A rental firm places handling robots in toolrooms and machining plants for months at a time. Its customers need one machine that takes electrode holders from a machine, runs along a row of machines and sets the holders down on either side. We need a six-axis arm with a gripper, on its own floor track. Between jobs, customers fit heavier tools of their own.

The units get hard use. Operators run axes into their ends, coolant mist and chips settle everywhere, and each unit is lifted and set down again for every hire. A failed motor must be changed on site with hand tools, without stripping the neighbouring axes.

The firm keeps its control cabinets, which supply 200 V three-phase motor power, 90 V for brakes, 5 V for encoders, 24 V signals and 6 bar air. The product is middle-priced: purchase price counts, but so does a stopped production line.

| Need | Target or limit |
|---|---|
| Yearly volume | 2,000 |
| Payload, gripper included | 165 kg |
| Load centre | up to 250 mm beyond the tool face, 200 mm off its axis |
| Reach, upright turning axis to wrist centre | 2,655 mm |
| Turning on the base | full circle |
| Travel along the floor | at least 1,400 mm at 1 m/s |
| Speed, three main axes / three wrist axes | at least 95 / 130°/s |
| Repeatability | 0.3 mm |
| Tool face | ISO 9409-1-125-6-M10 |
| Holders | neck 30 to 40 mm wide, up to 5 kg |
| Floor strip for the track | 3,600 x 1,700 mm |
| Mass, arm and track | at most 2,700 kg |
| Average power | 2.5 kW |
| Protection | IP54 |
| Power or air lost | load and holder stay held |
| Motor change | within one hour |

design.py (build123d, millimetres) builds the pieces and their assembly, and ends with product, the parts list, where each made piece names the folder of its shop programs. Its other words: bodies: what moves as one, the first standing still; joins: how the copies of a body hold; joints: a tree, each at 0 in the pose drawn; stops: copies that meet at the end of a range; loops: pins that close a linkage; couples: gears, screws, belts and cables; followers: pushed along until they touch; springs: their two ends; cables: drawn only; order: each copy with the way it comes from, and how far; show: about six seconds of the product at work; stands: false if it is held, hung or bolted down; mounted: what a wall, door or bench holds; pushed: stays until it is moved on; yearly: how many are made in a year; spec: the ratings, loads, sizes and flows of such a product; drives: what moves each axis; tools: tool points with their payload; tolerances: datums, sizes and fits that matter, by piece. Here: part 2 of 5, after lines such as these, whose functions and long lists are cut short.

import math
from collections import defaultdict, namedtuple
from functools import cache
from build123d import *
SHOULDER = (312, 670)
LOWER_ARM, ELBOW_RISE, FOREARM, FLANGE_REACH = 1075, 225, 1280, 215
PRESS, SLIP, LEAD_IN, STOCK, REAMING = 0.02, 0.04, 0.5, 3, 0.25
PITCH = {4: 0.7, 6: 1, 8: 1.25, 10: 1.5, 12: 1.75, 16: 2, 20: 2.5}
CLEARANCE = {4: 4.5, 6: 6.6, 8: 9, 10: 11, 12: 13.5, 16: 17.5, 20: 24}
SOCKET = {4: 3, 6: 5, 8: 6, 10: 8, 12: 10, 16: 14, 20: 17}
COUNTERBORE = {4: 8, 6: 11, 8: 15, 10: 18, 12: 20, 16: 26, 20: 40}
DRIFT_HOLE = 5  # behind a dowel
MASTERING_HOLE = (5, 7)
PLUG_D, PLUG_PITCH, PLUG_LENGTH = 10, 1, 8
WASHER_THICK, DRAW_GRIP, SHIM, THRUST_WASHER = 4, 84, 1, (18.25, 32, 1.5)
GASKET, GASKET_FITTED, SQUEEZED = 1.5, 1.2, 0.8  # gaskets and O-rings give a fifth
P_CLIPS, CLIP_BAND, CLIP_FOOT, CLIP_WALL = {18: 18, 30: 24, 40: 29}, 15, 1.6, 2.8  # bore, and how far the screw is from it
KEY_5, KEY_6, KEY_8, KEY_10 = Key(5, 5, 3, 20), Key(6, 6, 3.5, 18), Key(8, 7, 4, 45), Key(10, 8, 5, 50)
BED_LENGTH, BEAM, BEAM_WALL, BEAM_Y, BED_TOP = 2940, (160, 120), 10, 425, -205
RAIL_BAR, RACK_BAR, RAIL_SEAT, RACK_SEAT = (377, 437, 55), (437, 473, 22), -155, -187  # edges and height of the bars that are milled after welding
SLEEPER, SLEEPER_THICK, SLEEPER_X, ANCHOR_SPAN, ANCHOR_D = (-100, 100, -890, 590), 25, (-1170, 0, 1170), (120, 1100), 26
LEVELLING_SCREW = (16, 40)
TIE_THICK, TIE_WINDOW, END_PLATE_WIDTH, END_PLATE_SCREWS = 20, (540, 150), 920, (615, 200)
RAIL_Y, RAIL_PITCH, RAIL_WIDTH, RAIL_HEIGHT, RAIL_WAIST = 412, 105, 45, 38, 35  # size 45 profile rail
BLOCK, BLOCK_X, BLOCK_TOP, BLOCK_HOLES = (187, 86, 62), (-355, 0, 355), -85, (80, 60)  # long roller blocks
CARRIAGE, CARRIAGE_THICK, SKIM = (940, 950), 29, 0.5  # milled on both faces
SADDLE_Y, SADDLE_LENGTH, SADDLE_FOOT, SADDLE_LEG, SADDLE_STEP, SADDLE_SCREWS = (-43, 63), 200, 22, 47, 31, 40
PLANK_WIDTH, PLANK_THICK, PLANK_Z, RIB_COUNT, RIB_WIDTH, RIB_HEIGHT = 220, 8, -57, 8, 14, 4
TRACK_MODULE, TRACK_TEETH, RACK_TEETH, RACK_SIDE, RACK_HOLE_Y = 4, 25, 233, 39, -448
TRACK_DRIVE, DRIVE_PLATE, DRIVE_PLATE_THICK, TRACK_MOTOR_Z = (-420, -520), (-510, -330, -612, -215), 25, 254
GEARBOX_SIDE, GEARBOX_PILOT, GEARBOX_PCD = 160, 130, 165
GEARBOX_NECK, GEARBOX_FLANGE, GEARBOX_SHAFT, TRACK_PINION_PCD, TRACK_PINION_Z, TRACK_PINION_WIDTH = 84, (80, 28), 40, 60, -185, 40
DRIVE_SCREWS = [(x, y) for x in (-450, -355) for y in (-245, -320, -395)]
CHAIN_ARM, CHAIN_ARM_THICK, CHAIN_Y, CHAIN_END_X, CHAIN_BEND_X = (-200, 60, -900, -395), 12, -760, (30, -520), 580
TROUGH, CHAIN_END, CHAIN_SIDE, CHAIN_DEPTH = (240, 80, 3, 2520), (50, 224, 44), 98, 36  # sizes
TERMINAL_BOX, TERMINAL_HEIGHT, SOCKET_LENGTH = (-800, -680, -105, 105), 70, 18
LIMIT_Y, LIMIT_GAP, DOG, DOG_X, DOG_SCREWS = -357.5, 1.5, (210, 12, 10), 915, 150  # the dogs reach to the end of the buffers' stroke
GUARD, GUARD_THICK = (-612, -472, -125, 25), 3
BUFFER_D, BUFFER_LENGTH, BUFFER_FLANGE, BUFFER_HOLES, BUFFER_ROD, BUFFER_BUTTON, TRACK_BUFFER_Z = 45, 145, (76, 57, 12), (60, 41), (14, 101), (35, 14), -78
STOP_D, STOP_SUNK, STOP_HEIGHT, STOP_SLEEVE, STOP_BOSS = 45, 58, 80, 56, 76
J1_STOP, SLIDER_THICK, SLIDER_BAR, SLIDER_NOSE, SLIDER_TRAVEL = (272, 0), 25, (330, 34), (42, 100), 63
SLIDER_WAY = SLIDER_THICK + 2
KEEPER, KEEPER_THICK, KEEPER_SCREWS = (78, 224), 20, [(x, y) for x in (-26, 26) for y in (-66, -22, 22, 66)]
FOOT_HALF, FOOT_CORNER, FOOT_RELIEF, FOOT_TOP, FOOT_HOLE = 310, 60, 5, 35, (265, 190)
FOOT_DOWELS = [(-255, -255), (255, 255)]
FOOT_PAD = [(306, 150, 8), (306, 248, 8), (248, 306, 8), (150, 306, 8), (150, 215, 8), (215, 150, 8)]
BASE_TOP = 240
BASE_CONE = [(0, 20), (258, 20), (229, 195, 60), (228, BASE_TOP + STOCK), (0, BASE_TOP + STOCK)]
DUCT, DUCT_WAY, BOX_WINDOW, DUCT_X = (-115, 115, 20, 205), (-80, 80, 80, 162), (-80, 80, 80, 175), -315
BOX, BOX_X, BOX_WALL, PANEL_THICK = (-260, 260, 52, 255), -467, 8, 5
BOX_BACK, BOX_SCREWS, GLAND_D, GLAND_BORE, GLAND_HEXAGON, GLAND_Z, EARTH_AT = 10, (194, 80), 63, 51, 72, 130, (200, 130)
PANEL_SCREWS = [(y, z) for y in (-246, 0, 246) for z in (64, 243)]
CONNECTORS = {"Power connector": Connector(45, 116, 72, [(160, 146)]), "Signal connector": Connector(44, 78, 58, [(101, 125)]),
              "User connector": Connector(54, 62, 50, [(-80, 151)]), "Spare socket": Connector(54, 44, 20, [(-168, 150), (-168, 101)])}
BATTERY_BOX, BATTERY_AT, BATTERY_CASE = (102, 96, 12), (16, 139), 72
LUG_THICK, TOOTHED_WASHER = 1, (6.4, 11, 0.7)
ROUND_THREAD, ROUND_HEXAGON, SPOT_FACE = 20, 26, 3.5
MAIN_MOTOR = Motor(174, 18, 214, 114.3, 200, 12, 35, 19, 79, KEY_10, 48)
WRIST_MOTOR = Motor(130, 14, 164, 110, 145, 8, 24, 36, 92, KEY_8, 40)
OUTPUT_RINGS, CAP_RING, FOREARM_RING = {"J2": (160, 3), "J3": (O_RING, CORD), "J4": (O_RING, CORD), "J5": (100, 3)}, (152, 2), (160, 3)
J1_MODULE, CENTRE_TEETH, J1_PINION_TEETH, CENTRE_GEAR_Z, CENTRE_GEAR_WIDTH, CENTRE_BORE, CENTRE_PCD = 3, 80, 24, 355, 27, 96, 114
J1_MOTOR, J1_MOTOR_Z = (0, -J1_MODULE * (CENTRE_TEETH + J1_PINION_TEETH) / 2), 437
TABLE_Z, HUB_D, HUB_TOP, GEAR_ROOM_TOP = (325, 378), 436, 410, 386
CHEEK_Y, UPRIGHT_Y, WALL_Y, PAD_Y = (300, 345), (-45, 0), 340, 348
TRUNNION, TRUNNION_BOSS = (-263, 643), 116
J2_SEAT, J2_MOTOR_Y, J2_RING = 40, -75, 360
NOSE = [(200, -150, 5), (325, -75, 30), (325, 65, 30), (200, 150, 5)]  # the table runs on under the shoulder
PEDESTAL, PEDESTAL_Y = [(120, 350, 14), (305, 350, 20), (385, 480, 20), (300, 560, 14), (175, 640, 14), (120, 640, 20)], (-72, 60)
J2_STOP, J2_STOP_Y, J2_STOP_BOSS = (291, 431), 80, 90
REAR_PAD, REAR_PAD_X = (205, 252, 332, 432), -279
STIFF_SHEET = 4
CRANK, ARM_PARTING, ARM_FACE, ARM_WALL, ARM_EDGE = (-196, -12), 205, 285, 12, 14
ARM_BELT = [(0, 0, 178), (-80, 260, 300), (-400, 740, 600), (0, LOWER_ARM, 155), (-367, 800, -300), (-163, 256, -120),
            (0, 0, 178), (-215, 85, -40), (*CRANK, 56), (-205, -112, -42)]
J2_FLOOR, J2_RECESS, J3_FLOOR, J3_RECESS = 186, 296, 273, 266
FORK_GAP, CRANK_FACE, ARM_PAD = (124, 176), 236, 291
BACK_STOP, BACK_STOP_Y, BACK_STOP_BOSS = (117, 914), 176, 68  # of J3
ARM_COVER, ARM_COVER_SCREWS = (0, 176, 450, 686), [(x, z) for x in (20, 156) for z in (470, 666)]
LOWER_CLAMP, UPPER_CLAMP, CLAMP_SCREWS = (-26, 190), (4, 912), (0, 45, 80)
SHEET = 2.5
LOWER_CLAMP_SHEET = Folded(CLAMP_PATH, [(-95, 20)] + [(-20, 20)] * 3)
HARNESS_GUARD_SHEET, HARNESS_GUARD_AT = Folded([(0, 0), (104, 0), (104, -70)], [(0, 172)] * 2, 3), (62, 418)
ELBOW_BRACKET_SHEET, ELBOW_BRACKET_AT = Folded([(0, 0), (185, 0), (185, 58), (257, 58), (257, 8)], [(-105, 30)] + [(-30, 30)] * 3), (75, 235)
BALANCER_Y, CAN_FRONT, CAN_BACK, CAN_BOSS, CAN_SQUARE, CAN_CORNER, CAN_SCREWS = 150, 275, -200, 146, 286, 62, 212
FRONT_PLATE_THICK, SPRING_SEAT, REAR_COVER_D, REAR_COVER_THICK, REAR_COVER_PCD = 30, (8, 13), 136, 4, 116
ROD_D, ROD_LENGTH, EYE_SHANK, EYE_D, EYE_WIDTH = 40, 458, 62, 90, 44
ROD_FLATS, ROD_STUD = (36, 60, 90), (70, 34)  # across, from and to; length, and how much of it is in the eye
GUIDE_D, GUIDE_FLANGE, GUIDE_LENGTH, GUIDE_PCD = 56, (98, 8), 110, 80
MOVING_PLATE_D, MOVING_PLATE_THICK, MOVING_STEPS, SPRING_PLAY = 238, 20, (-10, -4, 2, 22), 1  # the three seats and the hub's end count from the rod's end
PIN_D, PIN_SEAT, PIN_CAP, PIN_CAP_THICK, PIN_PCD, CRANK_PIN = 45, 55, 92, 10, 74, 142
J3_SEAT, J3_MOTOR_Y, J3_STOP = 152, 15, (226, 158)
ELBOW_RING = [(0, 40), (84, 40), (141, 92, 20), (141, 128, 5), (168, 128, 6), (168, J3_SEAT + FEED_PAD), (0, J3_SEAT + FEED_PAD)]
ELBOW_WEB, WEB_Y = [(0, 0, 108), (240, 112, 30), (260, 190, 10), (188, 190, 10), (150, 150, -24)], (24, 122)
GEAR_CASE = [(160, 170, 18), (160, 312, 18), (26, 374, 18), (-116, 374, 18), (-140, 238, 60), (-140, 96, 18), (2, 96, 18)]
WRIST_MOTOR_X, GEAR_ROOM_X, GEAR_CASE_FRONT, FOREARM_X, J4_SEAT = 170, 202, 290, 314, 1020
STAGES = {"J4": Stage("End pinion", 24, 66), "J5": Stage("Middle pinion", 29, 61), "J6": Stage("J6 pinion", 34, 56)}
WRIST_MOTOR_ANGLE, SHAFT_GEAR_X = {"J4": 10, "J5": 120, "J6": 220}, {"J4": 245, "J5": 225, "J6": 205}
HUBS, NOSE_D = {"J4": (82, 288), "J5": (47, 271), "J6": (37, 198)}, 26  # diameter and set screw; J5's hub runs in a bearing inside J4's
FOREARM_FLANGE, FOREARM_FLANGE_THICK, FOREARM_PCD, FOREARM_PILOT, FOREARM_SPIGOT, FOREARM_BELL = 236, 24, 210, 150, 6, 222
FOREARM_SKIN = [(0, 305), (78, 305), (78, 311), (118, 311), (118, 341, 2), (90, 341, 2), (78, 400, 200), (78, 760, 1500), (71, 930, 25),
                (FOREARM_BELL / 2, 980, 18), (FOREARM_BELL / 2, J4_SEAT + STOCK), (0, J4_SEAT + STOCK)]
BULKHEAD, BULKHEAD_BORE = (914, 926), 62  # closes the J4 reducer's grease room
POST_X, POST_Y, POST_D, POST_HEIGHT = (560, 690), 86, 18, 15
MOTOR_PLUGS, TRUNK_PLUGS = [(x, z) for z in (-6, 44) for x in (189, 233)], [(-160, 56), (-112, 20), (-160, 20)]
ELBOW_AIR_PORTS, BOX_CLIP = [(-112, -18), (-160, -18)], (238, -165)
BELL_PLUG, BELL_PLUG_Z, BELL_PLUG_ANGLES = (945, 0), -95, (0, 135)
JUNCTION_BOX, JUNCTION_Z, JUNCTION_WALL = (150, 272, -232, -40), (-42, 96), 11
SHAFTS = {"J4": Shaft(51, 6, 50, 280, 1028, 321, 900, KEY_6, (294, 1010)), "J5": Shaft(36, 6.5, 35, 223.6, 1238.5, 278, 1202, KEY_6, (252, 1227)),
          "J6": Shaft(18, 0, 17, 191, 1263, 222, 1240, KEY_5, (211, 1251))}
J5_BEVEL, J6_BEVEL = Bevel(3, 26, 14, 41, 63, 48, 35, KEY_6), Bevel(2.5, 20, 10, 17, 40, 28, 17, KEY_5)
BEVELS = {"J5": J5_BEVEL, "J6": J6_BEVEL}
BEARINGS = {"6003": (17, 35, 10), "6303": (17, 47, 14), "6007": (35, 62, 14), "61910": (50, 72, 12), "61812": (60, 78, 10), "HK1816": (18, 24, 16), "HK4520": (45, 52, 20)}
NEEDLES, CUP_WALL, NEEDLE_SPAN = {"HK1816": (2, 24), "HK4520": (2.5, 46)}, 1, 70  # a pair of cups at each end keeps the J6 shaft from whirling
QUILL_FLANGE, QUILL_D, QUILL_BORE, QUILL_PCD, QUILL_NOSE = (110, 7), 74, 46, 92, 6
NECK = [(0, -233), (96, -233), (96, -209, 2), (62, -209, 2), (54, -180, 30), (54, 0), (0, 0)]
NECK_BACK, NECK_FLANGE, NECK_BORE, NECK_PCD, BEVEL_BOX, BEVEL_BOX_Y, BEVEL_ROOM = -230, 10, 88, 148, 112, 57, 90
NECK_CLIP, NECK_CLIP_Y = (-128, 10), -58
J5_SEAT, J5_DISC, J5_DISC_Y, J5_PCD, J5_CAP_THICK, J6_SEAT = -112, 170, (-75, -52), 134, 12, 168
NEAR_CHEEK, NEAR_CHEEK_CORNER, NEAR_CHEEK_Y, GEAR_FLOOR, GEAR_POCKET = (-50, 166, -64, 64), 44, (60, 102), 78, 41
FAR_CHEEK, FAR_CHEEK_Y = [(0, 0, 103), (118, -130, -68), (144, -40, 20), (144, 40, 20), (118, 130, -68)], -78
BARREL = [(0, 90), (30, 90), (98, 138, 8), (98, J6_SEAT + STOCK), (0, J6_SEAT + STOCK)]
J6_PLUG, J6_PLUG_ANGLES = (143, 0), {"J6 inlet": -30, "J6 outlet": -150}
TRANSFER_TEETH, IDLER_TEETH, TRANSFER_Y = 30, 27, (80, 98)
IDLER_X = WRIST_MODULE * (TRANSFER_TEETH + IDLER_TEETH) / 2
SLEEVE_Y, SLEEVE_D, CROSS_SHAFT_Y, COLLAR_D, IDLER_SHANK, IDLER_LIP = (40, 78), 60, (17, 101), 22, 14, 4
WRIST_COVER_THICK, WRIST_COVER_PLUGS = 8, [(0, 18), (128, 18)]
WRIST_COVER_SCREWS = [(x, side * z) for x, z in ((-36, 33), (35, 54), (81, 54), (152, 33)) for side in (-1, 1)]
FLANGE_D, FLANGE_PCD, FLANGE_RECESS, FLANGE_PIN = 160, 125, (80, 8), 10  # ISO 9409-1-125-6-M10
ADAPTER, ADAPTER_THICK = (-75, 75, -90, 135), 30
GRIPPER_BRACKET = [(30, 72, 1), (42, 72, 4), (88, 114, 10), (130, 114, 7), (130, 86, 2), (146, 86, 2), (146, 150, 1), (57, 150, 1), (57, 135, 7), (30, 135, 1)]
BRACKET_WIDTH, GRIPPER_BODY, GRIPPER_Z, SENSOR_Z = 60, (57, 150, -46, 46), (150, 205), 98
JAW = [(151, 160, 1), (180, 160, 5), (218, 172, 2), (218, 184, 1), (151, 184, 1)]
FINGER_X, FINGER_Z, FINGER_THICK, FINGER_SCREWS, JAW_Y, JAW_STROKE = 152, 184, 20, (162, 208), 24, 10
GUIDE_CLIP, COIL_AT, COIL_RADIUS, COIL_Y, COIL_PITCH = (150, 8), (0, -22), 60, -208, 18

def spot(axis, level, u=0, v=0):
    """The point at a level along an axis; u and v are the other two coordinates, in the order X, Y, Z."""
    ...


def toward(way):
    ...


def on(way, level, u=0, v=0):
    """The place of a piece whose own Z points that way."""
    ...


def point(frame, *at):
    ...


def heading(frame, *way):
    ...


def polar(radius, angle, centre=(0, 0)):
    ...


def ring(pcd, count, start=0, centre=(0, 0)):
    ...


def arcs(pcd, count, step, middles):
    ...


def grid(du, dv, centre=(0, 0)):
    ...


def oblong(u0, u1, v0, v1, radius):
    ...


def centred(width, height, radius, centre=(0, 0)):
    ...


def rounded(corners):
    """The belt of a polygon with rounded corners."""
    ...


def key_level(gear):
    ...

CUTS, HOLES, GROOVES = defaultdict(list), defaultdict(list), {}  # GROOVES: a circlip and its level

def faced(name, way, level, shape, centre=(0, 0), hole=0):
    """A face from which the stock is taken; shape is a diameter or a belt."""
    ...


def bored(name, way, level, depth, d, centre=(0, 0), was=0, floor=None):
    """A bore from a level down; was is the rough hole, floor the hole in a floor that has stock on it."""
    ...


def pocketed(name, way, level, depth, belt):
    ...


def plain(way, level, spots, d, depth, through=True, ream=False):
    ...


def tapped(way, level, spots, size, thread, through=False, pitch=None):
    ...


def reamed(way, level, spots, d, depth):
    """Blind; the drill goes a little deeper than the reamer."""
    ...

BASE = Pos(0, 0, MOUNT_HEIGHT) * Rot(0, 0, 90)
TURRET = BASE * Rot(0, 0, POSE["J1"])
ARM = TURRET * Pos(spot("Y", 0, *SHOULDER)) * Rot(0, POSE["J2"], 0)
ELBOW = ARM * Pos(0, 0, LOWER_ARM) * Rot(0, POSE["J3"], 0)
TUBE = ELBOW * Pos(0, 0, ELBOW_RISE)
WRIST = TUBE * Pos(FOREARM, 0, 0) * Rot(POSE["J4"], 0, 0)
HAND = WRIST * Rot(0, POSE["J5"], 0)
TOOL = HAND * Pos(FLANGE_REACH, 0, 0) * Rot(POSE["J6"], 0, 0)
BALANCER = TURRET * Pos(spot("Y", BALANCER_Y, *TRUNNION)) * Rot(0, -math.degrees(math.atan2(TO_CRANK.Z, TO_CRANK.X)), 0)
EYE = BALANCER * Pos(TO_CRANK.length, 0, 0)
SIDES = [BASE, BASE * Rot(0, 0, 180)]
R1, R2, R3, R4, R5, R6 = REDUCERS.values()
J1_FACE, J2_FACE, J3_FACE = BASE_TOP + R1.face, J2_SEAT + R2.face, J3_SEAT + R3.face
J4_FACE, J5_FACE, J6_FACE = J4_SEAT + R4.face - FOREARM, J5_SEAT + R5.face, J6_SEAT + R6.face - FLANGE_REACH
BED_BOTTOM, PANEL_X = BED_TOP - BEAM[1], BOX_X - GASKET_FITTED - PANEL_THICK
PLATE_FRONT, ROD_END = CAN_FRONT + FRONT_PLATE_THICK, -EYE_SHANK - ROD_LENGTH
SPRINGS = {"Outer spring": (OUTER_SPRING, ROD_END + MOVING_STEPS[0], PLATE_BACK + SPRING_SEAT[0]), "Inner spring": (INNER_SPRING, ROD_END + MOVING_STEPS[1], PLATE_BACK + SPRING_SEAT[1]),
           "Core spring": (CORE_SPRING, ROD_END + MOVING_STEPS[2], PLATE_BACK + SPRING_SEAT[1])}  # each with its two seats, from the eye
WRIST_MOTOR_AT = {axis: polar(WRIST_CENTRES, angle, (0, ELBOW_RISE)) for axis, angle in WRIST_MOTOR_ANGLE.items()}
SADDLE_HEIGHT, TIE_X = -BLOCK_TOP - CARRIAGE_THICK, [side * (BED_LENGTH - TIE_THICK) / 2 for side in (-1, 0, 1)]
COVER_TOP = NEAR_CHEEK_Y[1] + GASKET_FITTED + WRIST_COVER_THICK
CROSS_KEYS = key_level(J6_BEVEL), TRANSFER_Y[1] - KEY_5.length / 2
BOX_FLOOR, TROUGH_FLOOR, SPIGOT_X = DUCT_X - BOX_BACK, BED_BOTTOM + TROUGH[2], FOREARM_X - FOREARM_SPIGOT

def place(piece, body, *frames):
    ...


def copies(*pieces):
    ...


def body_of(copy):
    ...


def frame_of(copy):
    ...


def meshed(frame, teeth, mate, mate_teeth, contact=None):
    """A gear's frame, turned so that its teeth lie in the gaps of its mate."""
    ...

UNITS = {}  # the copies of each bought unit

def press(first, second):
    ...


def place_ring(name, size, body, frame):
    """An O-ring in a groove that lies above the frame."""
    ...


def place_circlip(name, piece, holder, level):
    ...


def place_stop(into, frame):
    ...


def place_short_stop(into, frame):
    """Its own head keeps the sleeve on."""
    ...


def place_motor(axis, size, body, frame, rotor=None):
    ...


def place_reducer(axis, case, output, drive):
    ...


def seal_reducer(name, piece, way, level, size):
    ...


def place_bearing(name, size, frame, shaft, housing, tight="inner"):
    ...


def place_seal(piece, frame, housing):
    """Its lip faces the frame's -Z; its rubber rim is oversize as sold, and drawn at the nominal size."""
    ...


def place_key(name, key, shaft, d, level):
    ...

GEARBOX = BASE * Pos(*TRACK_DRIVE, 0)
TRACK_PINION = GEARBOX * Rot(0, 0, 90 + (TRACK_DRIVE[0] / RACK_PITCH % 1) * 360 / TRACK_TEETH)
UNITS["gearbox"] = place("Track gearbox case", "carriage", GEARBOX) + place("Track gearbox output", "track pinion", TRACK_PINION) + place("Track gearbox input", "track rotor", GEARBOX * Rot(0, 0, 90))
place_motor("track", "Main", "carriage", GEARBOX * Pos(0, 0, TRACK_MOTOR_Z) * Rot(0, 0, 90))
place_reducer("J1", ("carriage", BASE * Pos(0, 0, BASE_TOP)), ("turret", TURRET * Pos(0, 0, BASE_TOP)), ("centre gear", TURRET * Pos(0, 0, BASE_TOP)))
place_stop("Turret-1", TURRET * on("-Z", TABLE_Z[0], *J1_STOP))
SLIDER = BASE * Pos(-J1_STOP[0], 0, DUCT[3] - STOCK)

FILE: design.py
place("Stop slider", "stop slider", SLIDER * Pos(0, 0, -SLIDER_BAR[1] - 0.5))
place("Slider keeper", "carriage", SLIDER)
J1_ROTOR = meshed(TURRET * Pos(*J1_MOTOR, J1_MOTOR_Z), J1_PINION_TEETH, TURRET, CENTRE_TEETH)
place_motor("J1", "Main", "turret", TURRET * Pos(*J1_MOTOR, J1_MOTOR_Z), J1_ROTOR)
place("J1 pinion", "J1 rotor", J1_ROTOR * Pos(0, 0, -MAIN_MOTOR.reach))
UNITS["J1 washer"] = place("Large end washer", "J1 rotor", J1_ROTOR * on("-Z", -MAIN_MOTOR.reach))
place("Harness guard", "turret", TURRET * on("+Y", PAD_Y, *HARNESS_GUARD_AT) * Rot(0, 0, -90))
place("Cable plate", "turret", TURRET)
TABLE_POST, UPRIGHT_CLIP = TURRET * Pos(-180, 232, TABLE_Z[1]) * Rot(0, 0, 111), TURRET * on("-Y", PEDESTAL_Y[0], 145, 556) * Rot(0, 0, 90)
CHEEK_CLIP = TURRET * Pos(30, 246, TABLE_Z[1]) * Rot(0, 0, -90)  # holds the harness down beside the cheek, clear of the balancer
place("P-clip 40", "turret", TABLE_POST * Pos(0, 0, POST_HEIGHT))
place("P-clip 30", "turret", UPRIGHT_CLIP)

# J2, lower arm and balancer
J2_PLACE = TURRET * on("+Y", J2_SEAT, *SHOULDER)
place_reducer("J2", ("turret", J2_PLACE), ("lower arm", ARM * on("+Y", J2_SEAT)), ("J2 rotor", J2_PLACE * Rot(0, 0, 90)))
place_motor("J2", "Main", "turret", TURRET * on("-Y", J2_MOTOR_Y, *SHOULDER) * Rot(0, 0, -90))
place_short_stop("Turret-1", TURRET * on("+Y", J2_STOP_Y, *J2_STOP))
place("Lower arm", "lower arm", ARM)
place_short_stop("Lower arm-1", ARM * on("-Y", BACK_STOP_Y, *BACK_STOP))
place("Arm cover", "lower arm", ARM)
place("Lower harness clamp", "lower arm", ARM * on("+Y", ARM_PAD, *LOWER_CLAMP))
place("Upper harness clamp", "lower arm", ARM * on("+Y", ARM_PAD, *UPPER_CLAMP))
place("Crank pin", "lower arm", ARM * on("-Y", CRANK_FACE, *CRANK))
place("Trunnion pin", "turret", TURRET * on("-Y", CHEEK_Y[1], *TRUNNION), TURRET * on("+Y", UPRIGHT_Y[0], *TRUNNION))
for name in ("Balancer can", "Balancer front plate", "Balancer rear cover"):
    place(name, "balancer", BALANCER)
place("Rod guide", "balancer", BALANCER * on("-X", PLATE_FRONT))
for name, (_, rear, _) in SPRINGS.items():
    place(name, "balancer", EYE * on("+X", rear))
place("Rod eye", "rod", EYE)
place("Balancer rod", "rod", EYE * on("+X", ROD_END))
place("Moving plate", "rod", EYE * on("+X", ROD_END))
place("Rod stud", "rod", EYE * on("+X", ROD_STUD[1] - EYE_SHANK))
GUIDE_PORT = BALANCER * on("+Z", CAN_SQUARE / 2, (CAN_FRONT + SPRING_SEAT[1] + PLATE_FRONT) / 2)
place_bearing("right eye bearing", "HK4520", EYE * on("-Y", 0), "Crank pin-1", "Rod eye-1")
place_bearing("left eye bearing", "HK4520", EYE * on("+Y", 0), "Crank pin-1", "Rod eye-1")
place_bearing("left trunnion bearing", "HK4520", BALANCER * on("-Y", CAN_BOSS - 1), "Trunnion pin-1", "Balancer can-1")
place_bearing("right trunnion bearing", "HK4520", BALANCER * on("+Y", 1 - CAN_BOSS), "Trunnion pin-2", "Balancer can-1")

# J3, forearm and the three shafts
J3_PLACE = ELBOW * on("+Y", J3_SEAT)
place("Elbow housing", "forearm", ELBOW)
place_reducer("J3", ("forearm", J3_PLACE), ("lower arm", ARM * on("+Y", J3_SEAT, 0, LOWER_ARM)), ("J3 rotor", J3_PLACE * Rot(0, 0, 90)))
place_motor("J3", "Main", "forearm", ELBOW * on("-Y", J3_MOTOR_Y) * Rot(0, 0, -90))
place_stop("Elbow housing-1", ELBOW * on("+Y", J3_SEAT, *J3_STOP))
for name in ("Junction box", "Lid gasket", "Junction box lid"):
    place(name, "forearm", ELBOW)
BOX_SIDE, BOX_FRONT = JUNCTION_BOX[2] + SPOT_FACE, JUNCTION_BOX[1] - SPOT_FACE
place("Air fitting", "forearm", *[ELBOW * on("+X", BOX_FRONT, *at) for at in ELBOW_AIR_PORTS])
place("Round connector", "forearm", *[ELBOW * on("-Y", BOX_SIDE, *at) for at in MOTOR_PLUGS], *[ELBOW * on("+X", BOX_FRONT, *at) for at in TRUNK_PLUGS])
place("P-clip 40", "forearm", ELBOW * on("+Z", JUNCTION_Z[1], *BOX_CLIP) * Rot(0, 0, 90))
place("P-clip 40", "turret", CHEEK_CLIP)
place("Elbow harness bracket", "forearm", ELBOW * on("+Y", GEAR_CASE[0][0], *ELBOW_BRACKET_AT))
place("Forearm", "forearm", TUBE)
place("Cable post", "forearm", *[TUBE * on("+Y", POST_Y, x, 0) for x in POST_X])
place("P-clip 18", "forearm", *[TUBE * on("+Y", POST_Y + POST_HEIGHT, x, 0) * Rot(0, 0, -90) for x in POST_X])
place("Cable post", "turret", TABLE_POST)
LINE = TUBE * on("+X", 0)
place_ring("forearm ring", FOREARM_RING, "forearm", TUBE * on("-X", FOREARM_X))
for axis, shaft in SHAFTS.items():
    place(f"{axis} shaft", f"{axis} shaft", LINE)
    place(f"{axis} shaft gear", f"{axis} shaft", LINE * Pos(0, 0, SHAFT_GEAR_X[axis]))
    for end, level in zip(("rear", "front"), shaft.keys):
        place_key(f"{axis} {end} key", shaft.key, f"{axis} shaft-1", shaft.seat, level)
    stator = ELBOW * on("-X", WRIST_MOTOR_X, *WRIST_MOTOR_AT[axis])
    rotor = meshed(stator, STAGES[axis].teeth, LINE, STAGES[axis].wheel)
    place_motor(axis, "Wrist", "forearm", stator * Rot(0, 0, 0 if axis == "J4" else -90), rotor)
    UNITS[f"{axis} pinion"] = place(STAGES[axis].pinion, f"{axis} rotor", rotor * Pos(0, 0, -WRIST_MOTOR.reach))
    UNITS[f"{axis} washer"] = place("Small end washer", f"{axis} rotor", rotor * on("-Z", -WRIST_MOTOR.reach))
place("Thrust washer", "J6 shaft", LINE * Pos(0, 0, SHAFTS["J6"].rear), LINE * on("-Z", SHAFTS["J6"].front))
for name, axis, frame in (("J4 rear ring", "J4", on("-Z", SHAFTS["J4"].rear)), ("J5 rear ring", "J5", on("-Z", SHAFTS["J5"].rear)), ("J5 front ring", "J5", on("+Z", SHAFTS["J5"].front))):
    UNITS[name] = place(f"Shim {SHAFTS[axis].seat}", f"{axis} shaft", LINE * frame)
KEEPERS = ring(BEARINGS["61910"][1] + 30, 2)
UNITS["keepers"] = place("Small end washer", "forearm", *[TUBE * on("-X", SPIGOT_X, *at) for at in KEEPERS])
place_bearing("J4 shaft bearing", "61910", LINE * Pos(0, 0, SPIGOT_X), "J4 shaft-1", "Forearm-1")
place_bearing("J5 shaft bearing", "61910", LINE * Pos(0, 0, SHAFT_GEAR_X["J4"]), "J5 shaft gear-1", "J4 shaft gear-1", "outer")
for end, frame in (("rear", on("+Z", SHAFTS["J5"].start + 1)), ("front", on("-Z", SHAFTS["J5"].end - 1))):
    place_bearing(f"{end} needles", "HK1816", LINE * frame, "J6 shaft-1", "J5 shaft-1")
    place_bearing(f"inner {end} needles", "HK1816", LINE * frame * Pos(0, 0, NEEDLE_SPAN), "J6 shaft-1", "J5 shaft-1")
place_seal("J4 shaft seal", LINE * on("-Z", BULKHEAD[1] - LEAD_IN), "Forearm-1")

# Wrist
place_reducer("J4", ("forearm", LINE * Pos(0, 0, J4_SEAT)), ("wrist", WRIST * on("+X", J4_SEAT - FOREARM)), ("J4 shaft", LINE * Pos(0, 0, J4_SEAT)))
place("Pinion quill", "wrist", WRIST * on("+X", 0))
place_bearing("quill bearing", "6007", WRIST * on("-X", -J5_BEVEL.back), "J5 shaft-1", "Pinion quill-1")
place_circlip("quill clip", "Bore circlip 62", "Pinion quill-1", -J5_BEVEL.back)
place("Wrist body", "wrist", WRIST)
place("Wrist housing", "hand", HAND)
place("Wrist gasket", "hand", HAND)
place("Wrist cover", "hand", HAND)
place("J5 cap", "hand", HAND * on("+Y", J5_SEAT + R5.back))
APEX = TUBE * on("-X", FOREARM)
J5_INPUT = meshed(WRIST * on("-Y", 0), J5_BEVEL.teeth, APEX, J5_BEVEL.teeth, point(WRIST, -1, -1, 0))
FIRST_CROSS = meshed(WRIST * on("+Y", 0), J6_BEVEL.teeth, APEX, J6_BEVEL.teeth, point(WRIST, -1, 1, 0))
IDLER = meshed(HAND * on("+Y", 0, IDLER_X), IDLER_TEETH, FIRST_CROSS, TRANSFER_TEETH)
SECOND_CROSS = meshed(HAND * on("+Y", 0, 2 * IDLER_X), TRANSFER_TEETH, IDLER, IDLER_TEETH)
J6_INPUT = meshed(HAND * on("+X", 2 * IDLER_X), J6_BEVEL.teeth, SECOND_CROSS, J6_BEVEL.teeth, point(HAND, 2 * IDLER_X + 1, 1, 0))
place_reducer("J5", ("hand", HAND * on("+Y", J5_SEAT)), ("wrist", WRIST * on("+Y", J5_SEAT)), ("J5 input", J5_INPUT * on("-Z", -J5_SEAT)))
seal_reducer("cap ring", "J5 reducer case", "-Z", R5.back, CAP_RING)
place_reducer("J6", ("hand", HAND * on("+X", J6_SEAT)), ("tool", TOOL * on("+X", J6_SEAT - FLANGE_REACH)), ("J6 input", J6_INPUT * Pos(0, 0, J6_SEAT - 2 * IDLER_X)))
for k, (body, frame, housing) in enumerate((("first cross shaft", FIRST_CROSS, "Wrist body-1"), ("second cross shaft", SECOND_CROSS, "Wrist housing-1")), 1):
    shaft, sleeve = place("Cross shaft", body, frame) + place("Bearing sleeve", body_of(housing), frame)
    press(sleeve, housing)
    place("Transfer gear", body, frame)
    place_circlip(f"cross clip {k}", "Shaft circlip 17", shaft, TRANSFER_Y[1])
    place_bearing(f"lower cross bearing {k}", "6303", frame * Pos(0, 0, SLEEVE_Y[0]), shaft, sleeve)
    place_bearing(f"upper cross bearing {k}", "6303", frame * on("-Z", SLEEVE_Y[1]), shaft, sleeve)
    place_key(f"lower cross key {k}", KEY_5, shaft, J6_BEVEL.bore, CROSS_KEYS[0])
    place_key(f"upper cross key {k}", KEY_5, shaft, J6_BEVEL.bore, CROSS_KEYS[1])
for gear, frame, shaft in (("J5", APEX, "J5 shaft-1"), ("J5", J5_INPUT, "J5 reducer input-1"), ("J6", FIRST_CROSS, "Cross shaft-1"),
                           ("J6", SECOND_CROSS, "Cross shaft-2"), ("J6", APEX, "J6 shaft-1"), ("J6", J6_INPUT, "J6 reducer input-1")):
    place(f"{gear} bevel gear", body_of(shaft), frame)
    UNITS[f"{copies(f'{gear} bevel gear')[-1]} shim"] = place(f"Shim {BEVELS[gear].bore}", body_of(shaft), frame * on("-Z", BEVELS[gear].back))  # picked to set the backlash
place_bearing("cheek bearing", "61812", HAND * on("-Y", GEAR_FLOOR), "Bearing sleeve-1", "Wrist housing-1", "outer")
place_seal("Cheek seal", HAND * on("-Y", GEAR_FLOOR - BEARINGS["61812"][2] - LEAD_IN), "Wrist housing-1")
for axis, frame in (("J5", J5_INPUT), ("J6", J6_INPUT)):
    gear = BEVELS[axis]
    UNITS[f"{axis} input key"] = place(f"Key {gear.key.width}", f"{axis} input", frame * Pos(gear.bore / 2 - gear.key.sunk, 0, key_level(gear)))
press(*place("Idler pin", "hand", IDLER), "Wrist housing-1")
place("Idler gear", "idler", IDLER)
place_bearing("idler bearing", "6003", IDLER * on("-Z", TRANSFER_Y[1] - IDLER_LIP), "Idler pin-1", "Idler gear-1", "outer")
place_circlip("idler bore clip", "Bore circlip 35", "Idler gear-1", TRANSFER_Y[1] - IDLER_LIP)
place_circlip("idler clip", "Shaft circlip 17", "Idler pin-1", TRANSFER_Y[1] - IDLER_LIP)
place("Tool flange", "tool", TOOL * on("+X", 0))

# Gripper
press(*place("Flange dowel", "tool", TOOL * on("+X", -10, 0, FLANGE_PCD / 2)), "Tool flange-1")  # m6 in H7, drawn at the nominal size
for name in ("Gripper adapter", "Gripper bracket", "Gripper body"):
    place(name, "tool", TOOL)
place("Part sensor", "tool", TOOL * on("+X", GRIPPER_BRACKET[5][0], 0, SENSOR_Z))
place("P-clip 18", "wrist", WRIST * on("-Y", NECK_CLIP_Y, *NECK_CLIP) * Rot(0, 0, 35))
for clip, body, frame in (("P-clip 30", "hand", HAND * on("-Y", J5_SEAT, *GUIDE_CLIP) * Rot(0, 0, -52)), ("P-clip 18", "tool", TOOL * Pos(10, 0, ADAPTER[3]) * Rot(0, 0, 168))):
    place("Cable post", body, frame)
    place(clip, body, frame * Pos(0, 0, POST_HEIGHT))
place("Gripper jaw", "left jaw", TOOL * Pos(0, JAW_Y, 0))
place("Gripper jaw", "right jaw", TOOL * Pos(0, -JAW_Y, 0))
place("Gripper finger", "left jaw", TOOL * Pos(FINGER_X, JAW_Y, FINGER_Z))
place("Gripper finger", "right jaw", TOOL * on("-Z", FINGER_Z + FINGER_THICK, FINGER_X, -JAW_Y))

# ---------------------------------------------------------------- screwed joints
SCREWS, LENGTHS = defaultdict(list), defaultdict(int)  # the screws of each joint, and the longest of them


def drill(copy, frame, holes):
    """Gives the piece of that copy the holes, which are laid out in a link's frame."""
    own, known = frame_of(copy).inverse() * frame, HOLES[copy.rpartition("-")[0]]
    for hole in holes:
        hole = hole._replace(at=point(own, hole.at), way=heading(own, hole.way))
        if all((hole.at - other.at - (hole.way * hole.depth - other.way * other.depth) / 2).length > 0.1 for other in known):
            known.append(hole)


def screw(name, size, length, frame, way, level, spots, through, into, sink=0, wall=0, locked=False):
    """Cap screws into the face of a copy at that level; through gives the copies that they clamp, with their grip.
    sink: the depth of a counterbore or spot face; wall: they are tapped right through so much; locked: precoated with thread lock."""
    up, grip = -1 if way[0] == "-" else 1, 0
    for copy, thick in through.items():
        grip += thick
        sunk = sink if grip == sum(through.values()) else 0
        holes = plain(way, level + up * (grip + sunk), spots, CLEARANCE[size], thick + sunk)
        drill(copy, frame, [hole._replace(sink=(COUNTERBORE[size], sunk) if sunk else None) for hole in holes])
    drill(into, frame, tapped(way, level, spots, size, wall or math.ceil(length - grip + 1.6 * PITCH[size]), bool(wall)))
    SCREWS[name] += place(f"Screw M{size}x{length}" + " with thread lock" * locked, body_of(into), *[frame * on(way, level + up * grip, *at) for at in spots])
    LENGTHS[name] = max(LENGTHS[name], length)


def set_screw(name, size, length, frame, way, at, outside, shaft, into):
    """Goes in through a hub of that outside diameter, and bears on the shaft in it."""
    wall = (outside - shaft) / 2
    drill(into, frame, tapped(way, outside / 2, [at], size, wall + 1, True))
    SCREWS[name] += place(f"Set screw M{size}x{length} with thread lock", body_of(into), frame * on(way, shaft / 2 + length, *at))
    LENGTHS[name] = wall


def plug(name, frame, way, level, spots, into, wall):
    """A grease inlet or outlet, drilled right through the wall."""
    deep = wall > 2 * PLUG_LENGTH
    drill(into, frame, [hole._replace(depth=wall) for hole in tapped(way, level, spots, PLUG_D, PLUG_LENGTH + 3 if deep else wall, not deep, PLUG_PITCH)])
    LENGTHS[name] = max(LENGTHS[name], PLUG_LENGTH)
    SCREWS[name] += place("Grease plug", body_of(into), *[frame * on(way, level, *at) for at in spots])


def dowel(name, size, frame, way, level, at, tight, loose, wall=0, about=None):
    """A pin pressed half its length into one copy, and a close fit in a blind hole of the other. In a thin wall a smaller hole for a drift runs on, and its step keeps the pin in.
    about: the spigot or dowel that centres the two; then it is a diamond pin."""
    (d, length), back = size, ("-" if way[0] == "+" else "+") + way[1]
    drill(tight, frame, reamed(way, level, [at], d, length / 2) + (plain(way, level, [at], DRIFT_HOLE, wall) if wall else []))
    drill(loose, frame, reamed(back, level, [at], d, length / 2 + 1))
    foot = Plane(spot(way, level, *at), x_dir=spot(way, 0, *at) - spot(way, 0, *about), z_dir=toward(way)).location if about else on(way, level, *at)
    UNITS[f"{name} dowel"] = place(f"{'Diamond' if about else 'Locating'} pin {d}x{length}", body_of(tight), frame * foot * Pos(0, 0, -length / 2))
    press(*UNITS[f"{name} dowel"], tight)


def screw_motor(axis, motor, into):
    stator = UNITS[f"{axis} motor"][0]
    screw(f"{axis} motor", motor.screw, 35 if motor is MAIN_MOTOR else 25, frame_of(stator), "+Z", 0, ring(motor.pcd, 4, 45), {stator: motor.flange}, into,
          locked=motor is WRIST_MOTOR)  # the coating seals the thread where a hole opens into the gear case


RAIL_HOLES = [((k + 0.5) * RAIL_PITCH - BED_LENGTH / 2, RAIL_Y) for k in range(BED_LENGTH // RAIL_PITCH)]
RACK_HOLES = [(250 * (k - 5.5), RACK_HOLE_Y) for k in range(12)]
for k, side in enumerate(SIDES):
    screw("rails", 12, 40, side, "+Z", RAIL_SEAT, RAIL_HOLES, {f"Profile rail-{k + 1}": 21}, f"Rail bar-{k + 1}", RAIL_HEIGHT - 21)
    screw(f"end plate {k + 1}", 12, 40, side, "+X", BED_LENGTH / 2, grid(*END_PLATE_SCREWS, (0, -190)), {f"Bed end plate-{k + 1}": TIE_THICK}, f"Bed tie-{3 - 2 * k}", wall=TIE_THICK)
    for j, x in enumerate(BLOCK_X, len(BLOCK_X) * k + 1):
        screw("saddles", 10, 30, side, "+Z", BLOCK_TOP, grid(*BLOCK_HOLES, (x, RAIL_Y)), {f"Block saddle-{j}": 12}, f"Rail block-{j}", SADDLE_HEIGHT - 12)
        length, sink = ((55, 0), (40, 16.5))[k]  # sunk on the side of the drive plate and the chain's arm
        screw("carriage", 16, length, side, "+Z", -CARRIAGE_THICK, ring(SADDLE_SCREWS, 2, 0, (x, RAIL_Y + SADDLE_LEG)), {"Carriage plate-1": CARRIAGE_THICK - sink}, f"Block saddle-{j}", sink)
    for j, y in enumerate((0, PLANK_WIDTH), 2 * k + 1):
        for x, tie in zip(TIE_X, copies("Bed tie")[::1 - 2 * k]):
            screw("track covers", 6, 20, side, "+Z", PLANK_Z, [(x, y + groove * PLANK_WIDTH / RIB_COUNT) for groove in (1, 3)], {f"Track cover-{j}": PLANK_THICK}, tie)
screw("rack", 8, 45, BASE, "+Z", RACK_SEAT, RACK_HOLES, {"Rack-1": 30}, "Rack bar-1", RACK_SIDE - 30, RACK_SEAT - BED_TOP)
drill("Rack beam-1", BASE, plain("+Z", BED_TOP, RACK_HOLES, 12, BEAM_WALL))  # room for the tap to run out
for sleeper in copies("Sleeper"):
    size, length = LEVELLING_SCREW
    drill(sleeper, frame_of(sleeper), tapped("+Z", SLEEPER_THICK, ring(ANCHOR_SPAN[1], 2, 90), size, SLEEPER_THICK, True))
    place("Levelling screw", "bed", *[frame_of(sleeper) * Pos(*at, length) for at in ring(ANCHOR_SPAN[1], 2, 90)])
for buffer, into in zip(copies("Stop buffer"), ["Bed end plate-1"] * 2 + ["Bed end plate-2"] * 2):
    screw(buffer, 8, 30, frame_of(buffer), "+Z", 0, grid(*BUFFER_HOLES), {buffer: BUFFER_FLANGE[2]}, into, wall=TIE_THICK)
    drill(into, frame_of(buffer), plain("+Z", 0, [(0, 0)], BUFFER_BUTTON[0] + 3, TIE_THICK))
for pin in copies("Stop pin"):
    screw(pin, 8, 16, frame_of(pin), "+Z", STOP_HEIGHT, [(0, 0)], {UNITS[f"{pin} washer"][0]: WASHER_THICK}, pin)
for dog in copies("Limit dog"):
    screw("dogs", 4, 16, frame_of(dog), "-Z", 0, ring(DOG_SCREWS, 2), {"Track cover-4": PLANK_THICK}, dog, wall=DOG[2])
screw("drive plate", 12, 50, BASE, "+Z", 0, DRIVE_SCREWS, {"Drive plate-1": DRIVE_PLATE_THICK}, "Carriage plate-1", wall=CARRIAGE_THICK)
screw("gearbox", 10, 35, GEARBOX, "-Z", DRIVE_PLATE_THICK, ring(GEARBOX_PCD, 4, 45), {"Drive plate-1": 14}, "Track gearbox case-1", DRIVE_PLATE_THICK - 14)
screw("track pinion", 10, 55, TRACK_PINION, "-Z", TRACK_PINION_Z + TRACK_PINION_WIDTH, ring(TRACK_PINION_PCD, 8), {"Track pinion-1": TRACK_PINION_WIDTH}, "Track gearbox output-1", locked=True)  # grips 1300 N m
screw("pinion guard", 6, 12, BASE, "-X", DRIVE_PLATE[0], [(-590, 12), (-492, 12)], {"Pinion guard-1": GUARD_THICK}, "Drive plate-1")
screw("chain arm", 10, 25, BASE, "+Z", 0, grid(230, 44, (sum(CHAIN_ARM[:2]) / 2, -435)), {"Chain arm-1": CHAIN_ARM_THICK}, "Carriage plate-1")
for sleeper, x in zip(copies("Sleeper"), SLEEPER_X):
    screw("trough", 6, 12, BASE, "+Z", BED_BOTTOM, ring(120, 2, 90, (x, CHAIN_Y)), {"Chain trough-1": TROUGH[2]}, sleeper)
CHAIN_SCREWS = [(-15, side * CHAIN_SIDE) for side in (-1, 1)]
screw("moving end", 8, 25, frame_of("Chain end-1"), "-Z", 0, CHAIN_SCREWS, {"Chain arm-1": CHAIN_ARM_THICK}, "Chain end-1")
screw("fixed end", 8, 16, frame_of("Chain end-2"), "-Z", 0, CHAIN_SCREWS, {"Chain trough-1": TROUGH[2]}, "Chain end-2")
screw("fixed end", 6, 12, frame_of("Terminal box-1"), "-Z", 0, ring(180, 2, 90, (sum(TERMINAL_BOX[:2]) / 2, 0)), {"Chain trough-1": TROUGH[2]}, "Terminal box-1")
screw_motor("track", MAIN_MOTOR, "Track gearbox case-1")

FOOT_HOLES = grid(2 * FOOT_HOLE[0], 2 * FOOT_HOLE[1]) + grid(2 * FOOT_HOLE[1], 2 * FOOT_HOLE[0])
screw("base", 20, 60, BASE, "+Z", 0, FOOT_HOLES, {"Base-1": FOOT_TOP - 2}, "Carriage plate-1", 2, CARRIAGE_THICK)
for name, at, about in (("base", FOOT_DOWELS[0], None), ("foot", *FOOT_DOWELS[::-1])):
    dowel(name, (20, 40), BASE, "+Z", 0, at, "Carriage plate-1", "Base-1", about=about)
screw("slider keeper", 12, 40, SLIDER, "+Z", 0, KEEPER_SCREWS, {"Slider keeper-1": KEEPER_THICK}, "Base-1")
screw("connector box", 8, 25, BASE, "-X", DUCT_X, grid(*BOX_SCREWS, (0, GLAND_Z)), {"Connector box-1": BOX_BACK, "Harness plate-1": STIFF_SHEET}, "Base-1")
screw("earth", 6, 10, BASE, "-X", BOX_FLOOR, [EARTH_AT], {"Earth lug-1": LUG_THICK, "Toothed washer-1": TOOTHED_WASHER[2]}, "Connector box-1", wall=BOX_BACK)
screw("panel", 6, 16, BASE, "-X", BOX_X, PANEL_SCREWS, {"Panel gasket-1": GASKET_FITTED, "Connector panel-1": PANEL_THICK}, "Connector box-1", locked=True)
for name, connector in CONNECTORS.items():
    for copy, at in zip(copies(name), connector.spots):
        screw("connectors", 4, 10, BASE, "-X", PANEL_X, ring(connector.height - 9, 2, 90, at), {copy: 5}, "Connector panel-1", wall=PANEL_THICK)
screw("connectors", 4, 16, BASE, "-X", PANEL_X, ring(BATTERY_BOX[0] - 14, 2, 0, BATTERY_AT), {"Battery box-1": BATTERY_BOX[2]}, "Connector panel-1", wall=PANEL_THICK)
screw("J1 case", 12, 80, BASE, "+Z", BASE_TOP, ring(R1.pcd, 18, 10), {"J1 reducer case-1": 60}, "Base-1", R1.flange_to - 60)
screw("centre gear", 8, 25, TURRET, "+Z", CENTRE_GEAR_Z + 3, ring(CENTRE_PCD, 6), {"Centre gear-1": 14}, "J1 reducer input-1", CENTRE_GEAR_WIDTH - 17)

screw("turret", 16, 80, TURRET, "+Z", J1_FACE, arcs(350, 8, 18, [90]) + arcs(350, 2, 14, [218, 322]), {"Turret-1": 53}, "J1 reducer output-1", HUB_TOP - J1_FACE - 53)
screw("J1 pinion", 8, 20, J1_ROTOR, "-Z", -MAIN_MOTOR.reach, [(0, 0)], {UNITS["J1 washer"][0]: WASHER_THICK}, UNITS["J1 motor"][1], locked=True)
plug("J1 plugs", TURRET, "+Z", HUB_TOP, [(95, 55), (-20, 108)], "Turret-1", HUB_TOP - GEAR_ROOM_TOP + 2)
plug("J2 plug", TURRET, "-Y", -62, [(SHOULDER[0], SHOULDER[1] + 102)], "Turret-1", 34)
screw_motor("J1", MAIN_MOTOR, "Turret-1")
screw("harness guard", 8, 16, TURRET, "+Y", PAD_Y, [(92, 434), (132, 434)], {"Harness guard-1": HARNESS_GUARD_SHEET.thick}, "Turret-1")
screw("cable plate", 8, 16, TURRET, "-X", REAR_PAD_X, [(228, 368), (228, 408)], {"Cable plate-1": STIFF_SHEET}, "Turret-1")

screw("J2 case", 12, 50, TURRET, "+Y", J2_SEAT, ring(R2.pcd, 20, 9, SHOULDER), {"J2 reducer case-1": R2.flange_to}, "Turret-1")
screw_motor("J2", MAIN_MOTOR, "Turret-1")
screw("shoulder", 12, 55, ARM, "+Y", J2_FACE, arcs(212, 9, 11.5, [20, 140, 260]), {"Lower arm-1": J2_FLOOR - J2_FACE}, "J2 reducer output-1")
screw("elbow", 10, 50, ARM * Pos(0, 0, LOWER_ARM), "+Y", J3_FACE, arcs(202, 7, 15, [28, 148, 268]) + arcs(172, 4, 15, [28, 148, 268]), {"Lower arm-1": J3_FLOOR - J3_FACE}, "J3 reducer output-1")
screw("J3 case", 12, 35, ELBOW, "+Y", J3_SEAT, ring(R3.pcd, 16, 0), {"J3 reducer case-1": 17}, "Elbow housing-1", R3.flange_to - 17)
screw_motor("J3", MAIN_MOTOR, "Elbow housing-1")
for axis in ("J2", "J3"):
    rotor = UNITS[f"{axis} motor"][1]
    screw(f"{axis} draw bolt", 8, 100, frame_of(rotor), "-Z", -MAIN_MOTOR.reach, [(0, 0)], {f"{axis} reducer input-1": DRAW_GRIP}, rotor, locked=True)
plug("J3 plug", ELBOW, "-X", -ELBOW_WEB[0][2], [(38, 0)], "Elbow housing-1", 57)
J2_PLUG, J3_PLUG = (-5, 62), (-5, LOWER_ARM + 48)
plug("arm plugs", ARM, "+Y", J2_FLOOR, [J2_PLUG], "Lower arm-1", J2_FLOOR - J2_FACE)
plug("arm plugs", ARM, "+Y", J3_FLOOR, [J3_PLUG], "Lower arm-1", J3_FLOOR - J3_FACE)
screw("arm fittings", 8, 16, ARM, "+Y", ARM_PAD, ARM_COVER_SCREWS, {"Arm cover-1": SHEET}, "Lower arm-1")
for clamp, (x, z), side in (("Lower harness clamp-1", LOWER_CLAMP, 1), ("Upper harness clamp-1", UPPER_CLAMP, -1)):
    screw("arm fittings", 8, 16, ARM, "+Y", ARM_PAD, [(x + 17, z + side * step) for step in CLAMP_SCREWS], {clamp: LOWER_CLAMP_SHEET.thick}, "Lower arm-1")

for pin, into in (("Crank pin-1", "Lower arm-1"), ("Trunnion pin-1", "Turret-1"), ("Trunnion pin-2", "Turret-1")):
    screw(pin, 6, 16, frame_of(pin), "-Z", 0, ring(PIN_PCD, 4, 45), {pin: 4}, into, PIN_CAP_THICK - 4)
    needles = CRANK_FACE - BALANCER_Y if into == "Lower arm-1" else CHEEK_Y[1] - BALANCER_Y - CAN_BOSS + 11
    plug(pin, frame_of(pin), "-Z", -PIN_CAP_THICK, [(0, 0)], pin, PIN_CAP_THICK + needles + 3)
    drill(pin, frame_of(pin), plain("+Y", PIN_D / 2, [(0, needles)], 3, PIN_D / 2 - 2))  # grease to the needles
screw("front plate", 16, 60, BALANCER, "+X", CAN_FRONT, grid(CAN_SCREWS, CAN_SCREWS), {"Balancer front plate-1": FRONT_PLATE_THICK}, "Balancer can-1")
screw("guide", 8, 25, BALANCER, "+X", PLATE_FRONT, ring(GUIDE_PCD, 6), {"Rod guide-1": GUIDE_FLANGE[1]}, "Balancer front plate-1", wall=FRONT_PLATE_THICK)
plug("guide plug", GUIDE_PORT, "+Z", 0, [(0, 0)], "Balancer front plate-1", (CAN_SQUARE - GUIDE_D) / 2 + 1)
drill("Rod guide-1", GUIDE_PORT, plain("+Z", (GUIDE_D - CAN_SQUARE) / 2, [(0, 0)], 5, (GUIDE_D - ROD_D) / 2 + 1))
# Class 12.9; the screw and the eye are each drawn up with 450 N m against the rod's flats, to four times the springs' pull.
screw("rod", 20, 55, EYE, "-X", ROD_END, [(0, 0)], {"Moving plate-1": MOVING_PLATE_THICK}, "Balancer rod-1", locked=True)
HOLES["Moving plate"].clear()  # its hole is turned
screw("rear cover", 6, 12, BALANCER, "-X", CAN_BACK, ring(REAR_COVER_PCD, 2), {"Balancer rear cover-1": REAR_COVER_THICK}, "Balancer can-1", wall=18)
for name, size in (("front plate", 16), ("rod", 20)):  # plugs in the sockets of the screws that hold the springs
    for copy in SCREWS[name]:
        press(*place(f"Socket plug {SOCKET[size]}", body_of(copy), frame_of(copy) * Pos(0, 0, 0.45 * size)), copy)

screw("forearm", 12, 45, TUBE, "+X", FOREARM_X, [polar(FOREARM_PCD / 2, a) for a in (40, 65, 90, 150, 170, 190, 250, 280, 310, 340)], {"Forearm-1": FOREARM_FLANGE_THICK}, "Elbow housing-1")
screw("junction box", 8, 20, ELBOW, "-Z", JUNCTION_Z[1], grid(36, 40, (215, -90)), {"Junction box-1": 8}, "Elbow housing-1")
JUNCTION_SCREWS = [(x, y) for x in (JUNCTION_BOX[0] + 10, JUNCTION_BOX[1] - 10) for y in (JUNCTION_BOX[2] + 30, JUNCTION_BOX[3] - 30)]
screw("junction lid", 6, 16, ELBOW, "-Z", JUNCTION_Z[0], JUNCTION_SCREWS, {"Lid gasket-1": GASKET_FITTED, "Junction box lid-1": SHEET}, "Junction box-1", locked=True)
screw("elbow bracket", 8, 16, ELBOW, "+Y", GEAR_CASE[0][0], [(215, 220), (215, 285)], {"Elbow harness bracket-1": ELBOW_BRACKET_SHEET.thick}, "Elbow housing-1")
for post, (clip, into) in zip(copies("Cable post"), {"P-clip 18-1": "Forearm-1", "P-clip 18-2": "Forearm-1", "P-clip 40-1": "Turret-1", "P-clip 30-2": "Wrist housing-1", "P-clip 18-4": "Gripper adapter-1"}.items()):
    screw(clip, 6, 25, frame_of(post), "+Z", 0, [(0, 0)], {post: POST_HEIGHT, clip: CLIP_FOOT}, into)
screw("P-clip 30-1", 6, 12, UPRIGHT_CLIP, "+Z", 0, [(0, 0)], {"P-clip 30-1": CLIP_FOOT}, "Turret-1")
screw("P-clip 40-3", 6, 12, CHEEK_CLIP, "+Z", 0, [(0, 0)], {"P-clip 40-3": CLIP_FOOT}, "Turret-1")
screw("P-clip 18-3", 6, 10, frame_of("P-clip 18-3"), "+Z", 0, [(0, 0)], {"P-clip 18-3": CLIP_FOOT}, "Wrist body-1", wall=17, locked=True)
screw("P-clip 40-2", 6, 10, frame_of("P-clip 40-2"), "+Z", 0, [(0, 0)], {"P-clip 40-2": CLIP_FOOT}, "Junction box-1", wall=8, locked=True)
for keeper, at in zip(UNITS["keepers"], KEEPERS):
    screw("keepers", 8, 16, TUBE, "-X", SPIGOT_X, [at], {keeper: WASHER_THICK}, "Forearm-1", locked=True)
plug("gear case inlet", ELBOW, "+Z", GEAR_CASE[2][1], [(235, -45)], "Elbow housing-1", 40)
plug("gear case outlet", ELBOW, "-Y", GEAR_CASE[5][0], [(235, 167)], "Elbow housing-1", 40)
for axis in SHAFTS:
    screw_motor(axis, WRIST_MOTOR, "Elbow housing-1")
    rotor = UNITS[f"{axis} motor"][1]
    screw(f"{axis} pinion", 8, 20, frame_of(rotor), "-Z", -WRIST_MOTOR.reach, [(0, 0)], {UNITS[f"{axis} washer"][0]: WASHER_THICK}, rotor, locked=True)
for name, angle in zip(("bell inlet", "bell vent"), BELL_PLUG_ANGLES):
    plug(name, TUBE * Rot(angle, 0, 0), "-Z", BELL_PLUG_Z, [BELL_PLUG], "Forearm-1", 40)
for axis, (hub, x) in HUBS.items():
    set_screw(f"{axis} hub", 6, (hub - SHAFTS[axis].seat) // 2, LINE, "+Y", (0, x), hub, SHAFTS[axis].seat, f"{axis} shaft gear-1")
plug("hub plug", LINE, "+Y", HUBS["J4"][0] / 2, [(0, HUBS["J5"][1])], "J4 shaft gear-1", 17)  # the way to the inner hub's screw
for axis, (size, length) in {"J5": (6, 6), "J6": (4, 5)}.items():
    for gear in copies(f"{axis} bevel gear"):
        set_screw(gear, size, length, frame_of(gear), "+Y", (0, 52 if axis == "J5" else 34), BEVELS[axis].hub, BEVELS[axis].bore, gear)
set_screw("sleeve 1", 6, 25, WRIST, "+Z", (0, 48), BEVEL_BOX, SLEEVE_D, "Wrist body-1")
set_screw("sleeve 2", 6, 25, HAND, "+Z", (2 * IDLER_X, 70.5), 2 * NEAR_CHEEK[3], SLEEVE_D, "Wrist housing-1")
plug("body plug", WRIST, "-Z", -BEVEL_BOX / 2, [(0, 0)], "Wrist body-1", 13)
plug("cap plug", frame_of("J5 cap-1"), "-Z", -J5_CAP_THICK, [(0, 0)], "J5 cap-1", J5_CAP_THICK + 4)
for name, angle in J6_PLUG_ANGLES.items():
    plug(name, HAND * Rot(angle, 0, 0), "+Z", BARREL[2][0], [J6_PLUG], "Wrist housing-1", 72)

screw("J4 case", 8, 35, TUBE, "+X", J4_SEAT, ring(R4.pcd, 12, 15), {"J4 reducer case-1": 19}, "Forearm-1", R4.flange_to - 19)
screw("quill", 6, 16, WRIST, "+X", J4_FACE, ring(QUILL_PCD, 4, 45), {"Pinion quill-1": QUILL_FLANGE[1]}, "J4 reducer output-1")
drill("Pinion quill-1", WRIST, plain("+Z", QUILL_D / 2, [(J4_FACE + 40, 0)], 10, (QUILL_D - QUILL_BORE) / 2 + 1))  # grease from the bell goes through the J4 reducer and on to the wrist's outlets
screw("wrist body", 10, 25, WRIST, "+X", J4_FACE, ring(NECK_PCD, 10, 18), {"Wrist body-1": NECK_FLANGE}, "J4 reducer output-1")
screw("J5 case", 8, 45, HAND, "-Y", J5_SEAT, ring(R5.pcd, 12, 15), {"J5 reducer case-1": -R5.back, "J5 cap-1": 7}, "Wrist housing-1", wall=FAR_CHEEK_Y - J5_SEAT)
screw("J5 output", 8, 30, WRIST, "+Y", J5_FACE, arcs(J5_PCD, 7, 14, [-66, 66]), {"Wrist body-1": 17}, "J5 reducer output-1", 1)  # the hand is swung clear of each arc in turn
screw("J6 case", 8, 25, HAND, "+X", J6_SEAT, ring(R6.pcd, 12, 15), {"J6 reducer case-1": 13}, "Wrist housing-1", R6.flange_to - 13)
screw("wrist cover", 6, 16, HAND, "+Y", NEAR_CHEEK_Y[1], WRIST_COVER_SCREWS, {"Wrist gasket-1": GASKET_FITTED, "Wrist cover-1": 5}, "Wrist housing-1", WRIST_COVER_THICK - 5, locked=True)
plug("wrist cover", HAND, "+Y", COVER_TOP, WRIST_COVER_PLUGS, "Wrist cover-1", WRIST_COVER_THICK)
screw("tool flange", 8, 20, TOOL, "+X", J6_FACE, ring(100, 12, 15), {"Tool flange-1": 8}, "J6 reducer output-1", -J6_FACE - 8)
screw("adapter", 10, 35, TOOL, "+X", 0, ring(FLANGE_PCD, 6), {"Gripper adapter-1": 20}, "Tool flange-1", ADAPTER_THICK - 20, -J6_FACE)
screw("gripper bracket", 8, 35, TOOL, "-X", ADAPTER_THICK, grid(36, 20, (0, 113)), {"Gripper adapter-1": 21}, "Gripper bracket-1", ADAPTER_THICK - 21)
screw("gripper", 6, 60, TOOL, "+Z", GRIPPER_Z[0], grid(44, 40, (94, 0)), {"Gripper body-1": 48}, "Gripper bracket-1", 7)
for finger, jaw in zip(copies("Gripper finger"), copies("Gripper jaw")):
    screw("fingers", 8, 30, frame_of(jaw), "+Z", FINGER_Z, [(x, 0) for x in FINGER_SCREWS], {finger: FINGER_THICK}, jaw, wall=FINGER_Z - JAW[0][1])

# Each reducer's case and output, and the forearm, is clocked by a diamond pin on its bolt circle
# No pin is pressed into a reducer, so that its bearings never take the press's force.
for name, frame, way, level, radius, angle, axis, tight, loose in (
        ("J1 case", BASE, "+Z", BASE_TOP, R1.pcd / 2, 0, (0, 0), "Base-1", "J1 reducer case-1"),
        ("turret", TURRET, "-Z", J1_FACE, 175, 180, (0, 0), "Turret-1", "J1 reducer output-1"),
        ("J2 case", TURRET, "+Y", J2_SEAT, R2.pcd / 2, 0, SHOULDER, "Turret-1", "J2 reducer case-1"),
        ("shoulder", ARM, "-Y", J2_FACE, 106, 80, (0, 0), "Lower arm-1", "J2 reducer output-1"),
        ("J3 case", ELBOW, "+Y", J3_SEAT, R3.pcd / 2, 11.25, (0, 0), "Elbow housing-1", "J3 reducer case-1"),
        ("elbow", ARM, "-Y", J3_FACE, 101, 88, (0, LOWER_ARM), "Lower arm-1", "J3 reducer output-1"),
        ("forearm", TUBE, "+X", FOREARM_X, FOREARM_PCD / 2, 10, (0, 0), "Elbow housing-1", "Forearm-1")):
    dowel(name, (10, 20), frame, way, level, polar(radius, angle, axis), tight, loose, about=axis)
for name, frame, way, level, at, tight, loose, wall in (
        ("J4 case", TUBE, "+X", J4_SEAT, polar(R4.pcd / 2, 0), "Forearm-1", "J4 reducer case-1", 0),
        ("wrist body", WRIST, "-X", J4_FACE, polar(NECK_PCD / 2, 0), "Wrist body-1", "J4 reducer output-1", NECK_FLANGE),
        ("J5 case", HAND, "-Y", J5_SEAT, polar(R5.pcd / 2, 0), "Wrist housing-1", "J5 reducer case-1", 0),
        ("J5 output", WRIST, "-Y", J5_FACE, polar(J5_PCD / 2, 0), "Wrist body-1", "J5 reducer output-1", 0),
        ("J6 case", HAND, "+X", J6_SEAT, polar(R6.pcd / 2, 180), "Wrist housing-1", "J6 reducer case-1", 0),
        ("tool flange", TOOL, "-X", J6_FACE, polar(FLANGE_PCD / 2, 270), "Tool flange-1", "J6 reducer output-1", 0)):
    dowel(name, (8, 16), frame, way, level, at, tight, loose, wall, about=(0, 0))
# Mastering: at an axis's zero two reamed holes, one in each link, lie parallel and take the two pins of a gauge
for copy, frame, way, level, at in (
        ("Base-1", BASE, "+X", BASE_CONE[2][0], (0, BASE_TOP - 32)), ("Turret-1", TURRET, "+X", NOSE[1][0], (0, TABLE_Z[0] + 20)),
        ("Turret-1", TURRET * Pos(spot("Y", 0, *SHOULDER)) * Rot(0, 40, 0), "+X", J2_RING / 2, (J2_SEAT - 14, 0)), ("Lower arm-1", ARM * Rot(0, 40, 0), "+X", ARM_BELT[0][2], (110, 0)),
        ("Lower arm-1", ARM * Pos(0, 0, LOWER_ARM) * Rot(0, -11.25, 0), "+Z", ARM_BELT[3][2], (0, ARM_PARTING + 5)), ("Elbow housing-1", ELBOW * Rot(0, -11.25, 0), "+Z", ELBOW_RING[4][0], (0, J3_SEAT - 10)),
        ("Forearm-1", TUBE, "-Y", -FOREARM_SKIN[-2][0], (J4_SEAT - 12, 0)), ("Wrist body-1", WRIST, "-Y", -NECK[1][0], (J4_FACE + 1, 0)),
        ("Wrist body-1", WRIST, "-Z", -J5_DISC / 2, (0, J5_FACE + 7)), ("Wrist housing-1", HAND, "-Z", -FAR_CHEEK[0][2], (0, FAR_CHEEK_Y - 14)),
        ("Wrist housing-1", HAND, "-Z", -BARREL[2][0], (J6_SEAT - 10, 0)), ("Tool flange-1", TOOL, "-Z", -FLANGE_D / 2, (J6_FACE / 2, 0))):
    drill(copy, frame, reamed(way, level, [at], *MASTERING_HOLE))

# ---------------------------------------------------------------- machined faces, seats and other holes
CORNER_PADS = [rounded([(*polar(math.hypot(u, v), math.degrees(math.atan2(v, u)) + 90 * k), r) for u, v, r in FOOT_PAD]) for k in range(4)]
CUTS["Base"] = [*[faced("foot pad", "-Z", 0, pad) for pad in CORNER_PADS], faced("reducer face", "+Z", BASE_TOP, R1.flange, hole=320),
                bored("reducer seat", "+Z", BASE_TOP, 2 - R1.back, R1.body, was=326),
                pocketed("keeper seat", "+Z", DUCT[3], STOCK, oblong(DUCT_X - 4, KEEPER[0] / 2 + 1 - J1_STOP[0], DUCT[0] - 14, DUCT[1] + 14, 11)),
                pocketed("slider way", "+Z", DUCT[3] - STOCK, SLIDER_BAR[1] + 0.5, centred(SLIDER_WAY, 2 * DUCT[1] + 28, 11, (-J1_STOP[0], 0)))]
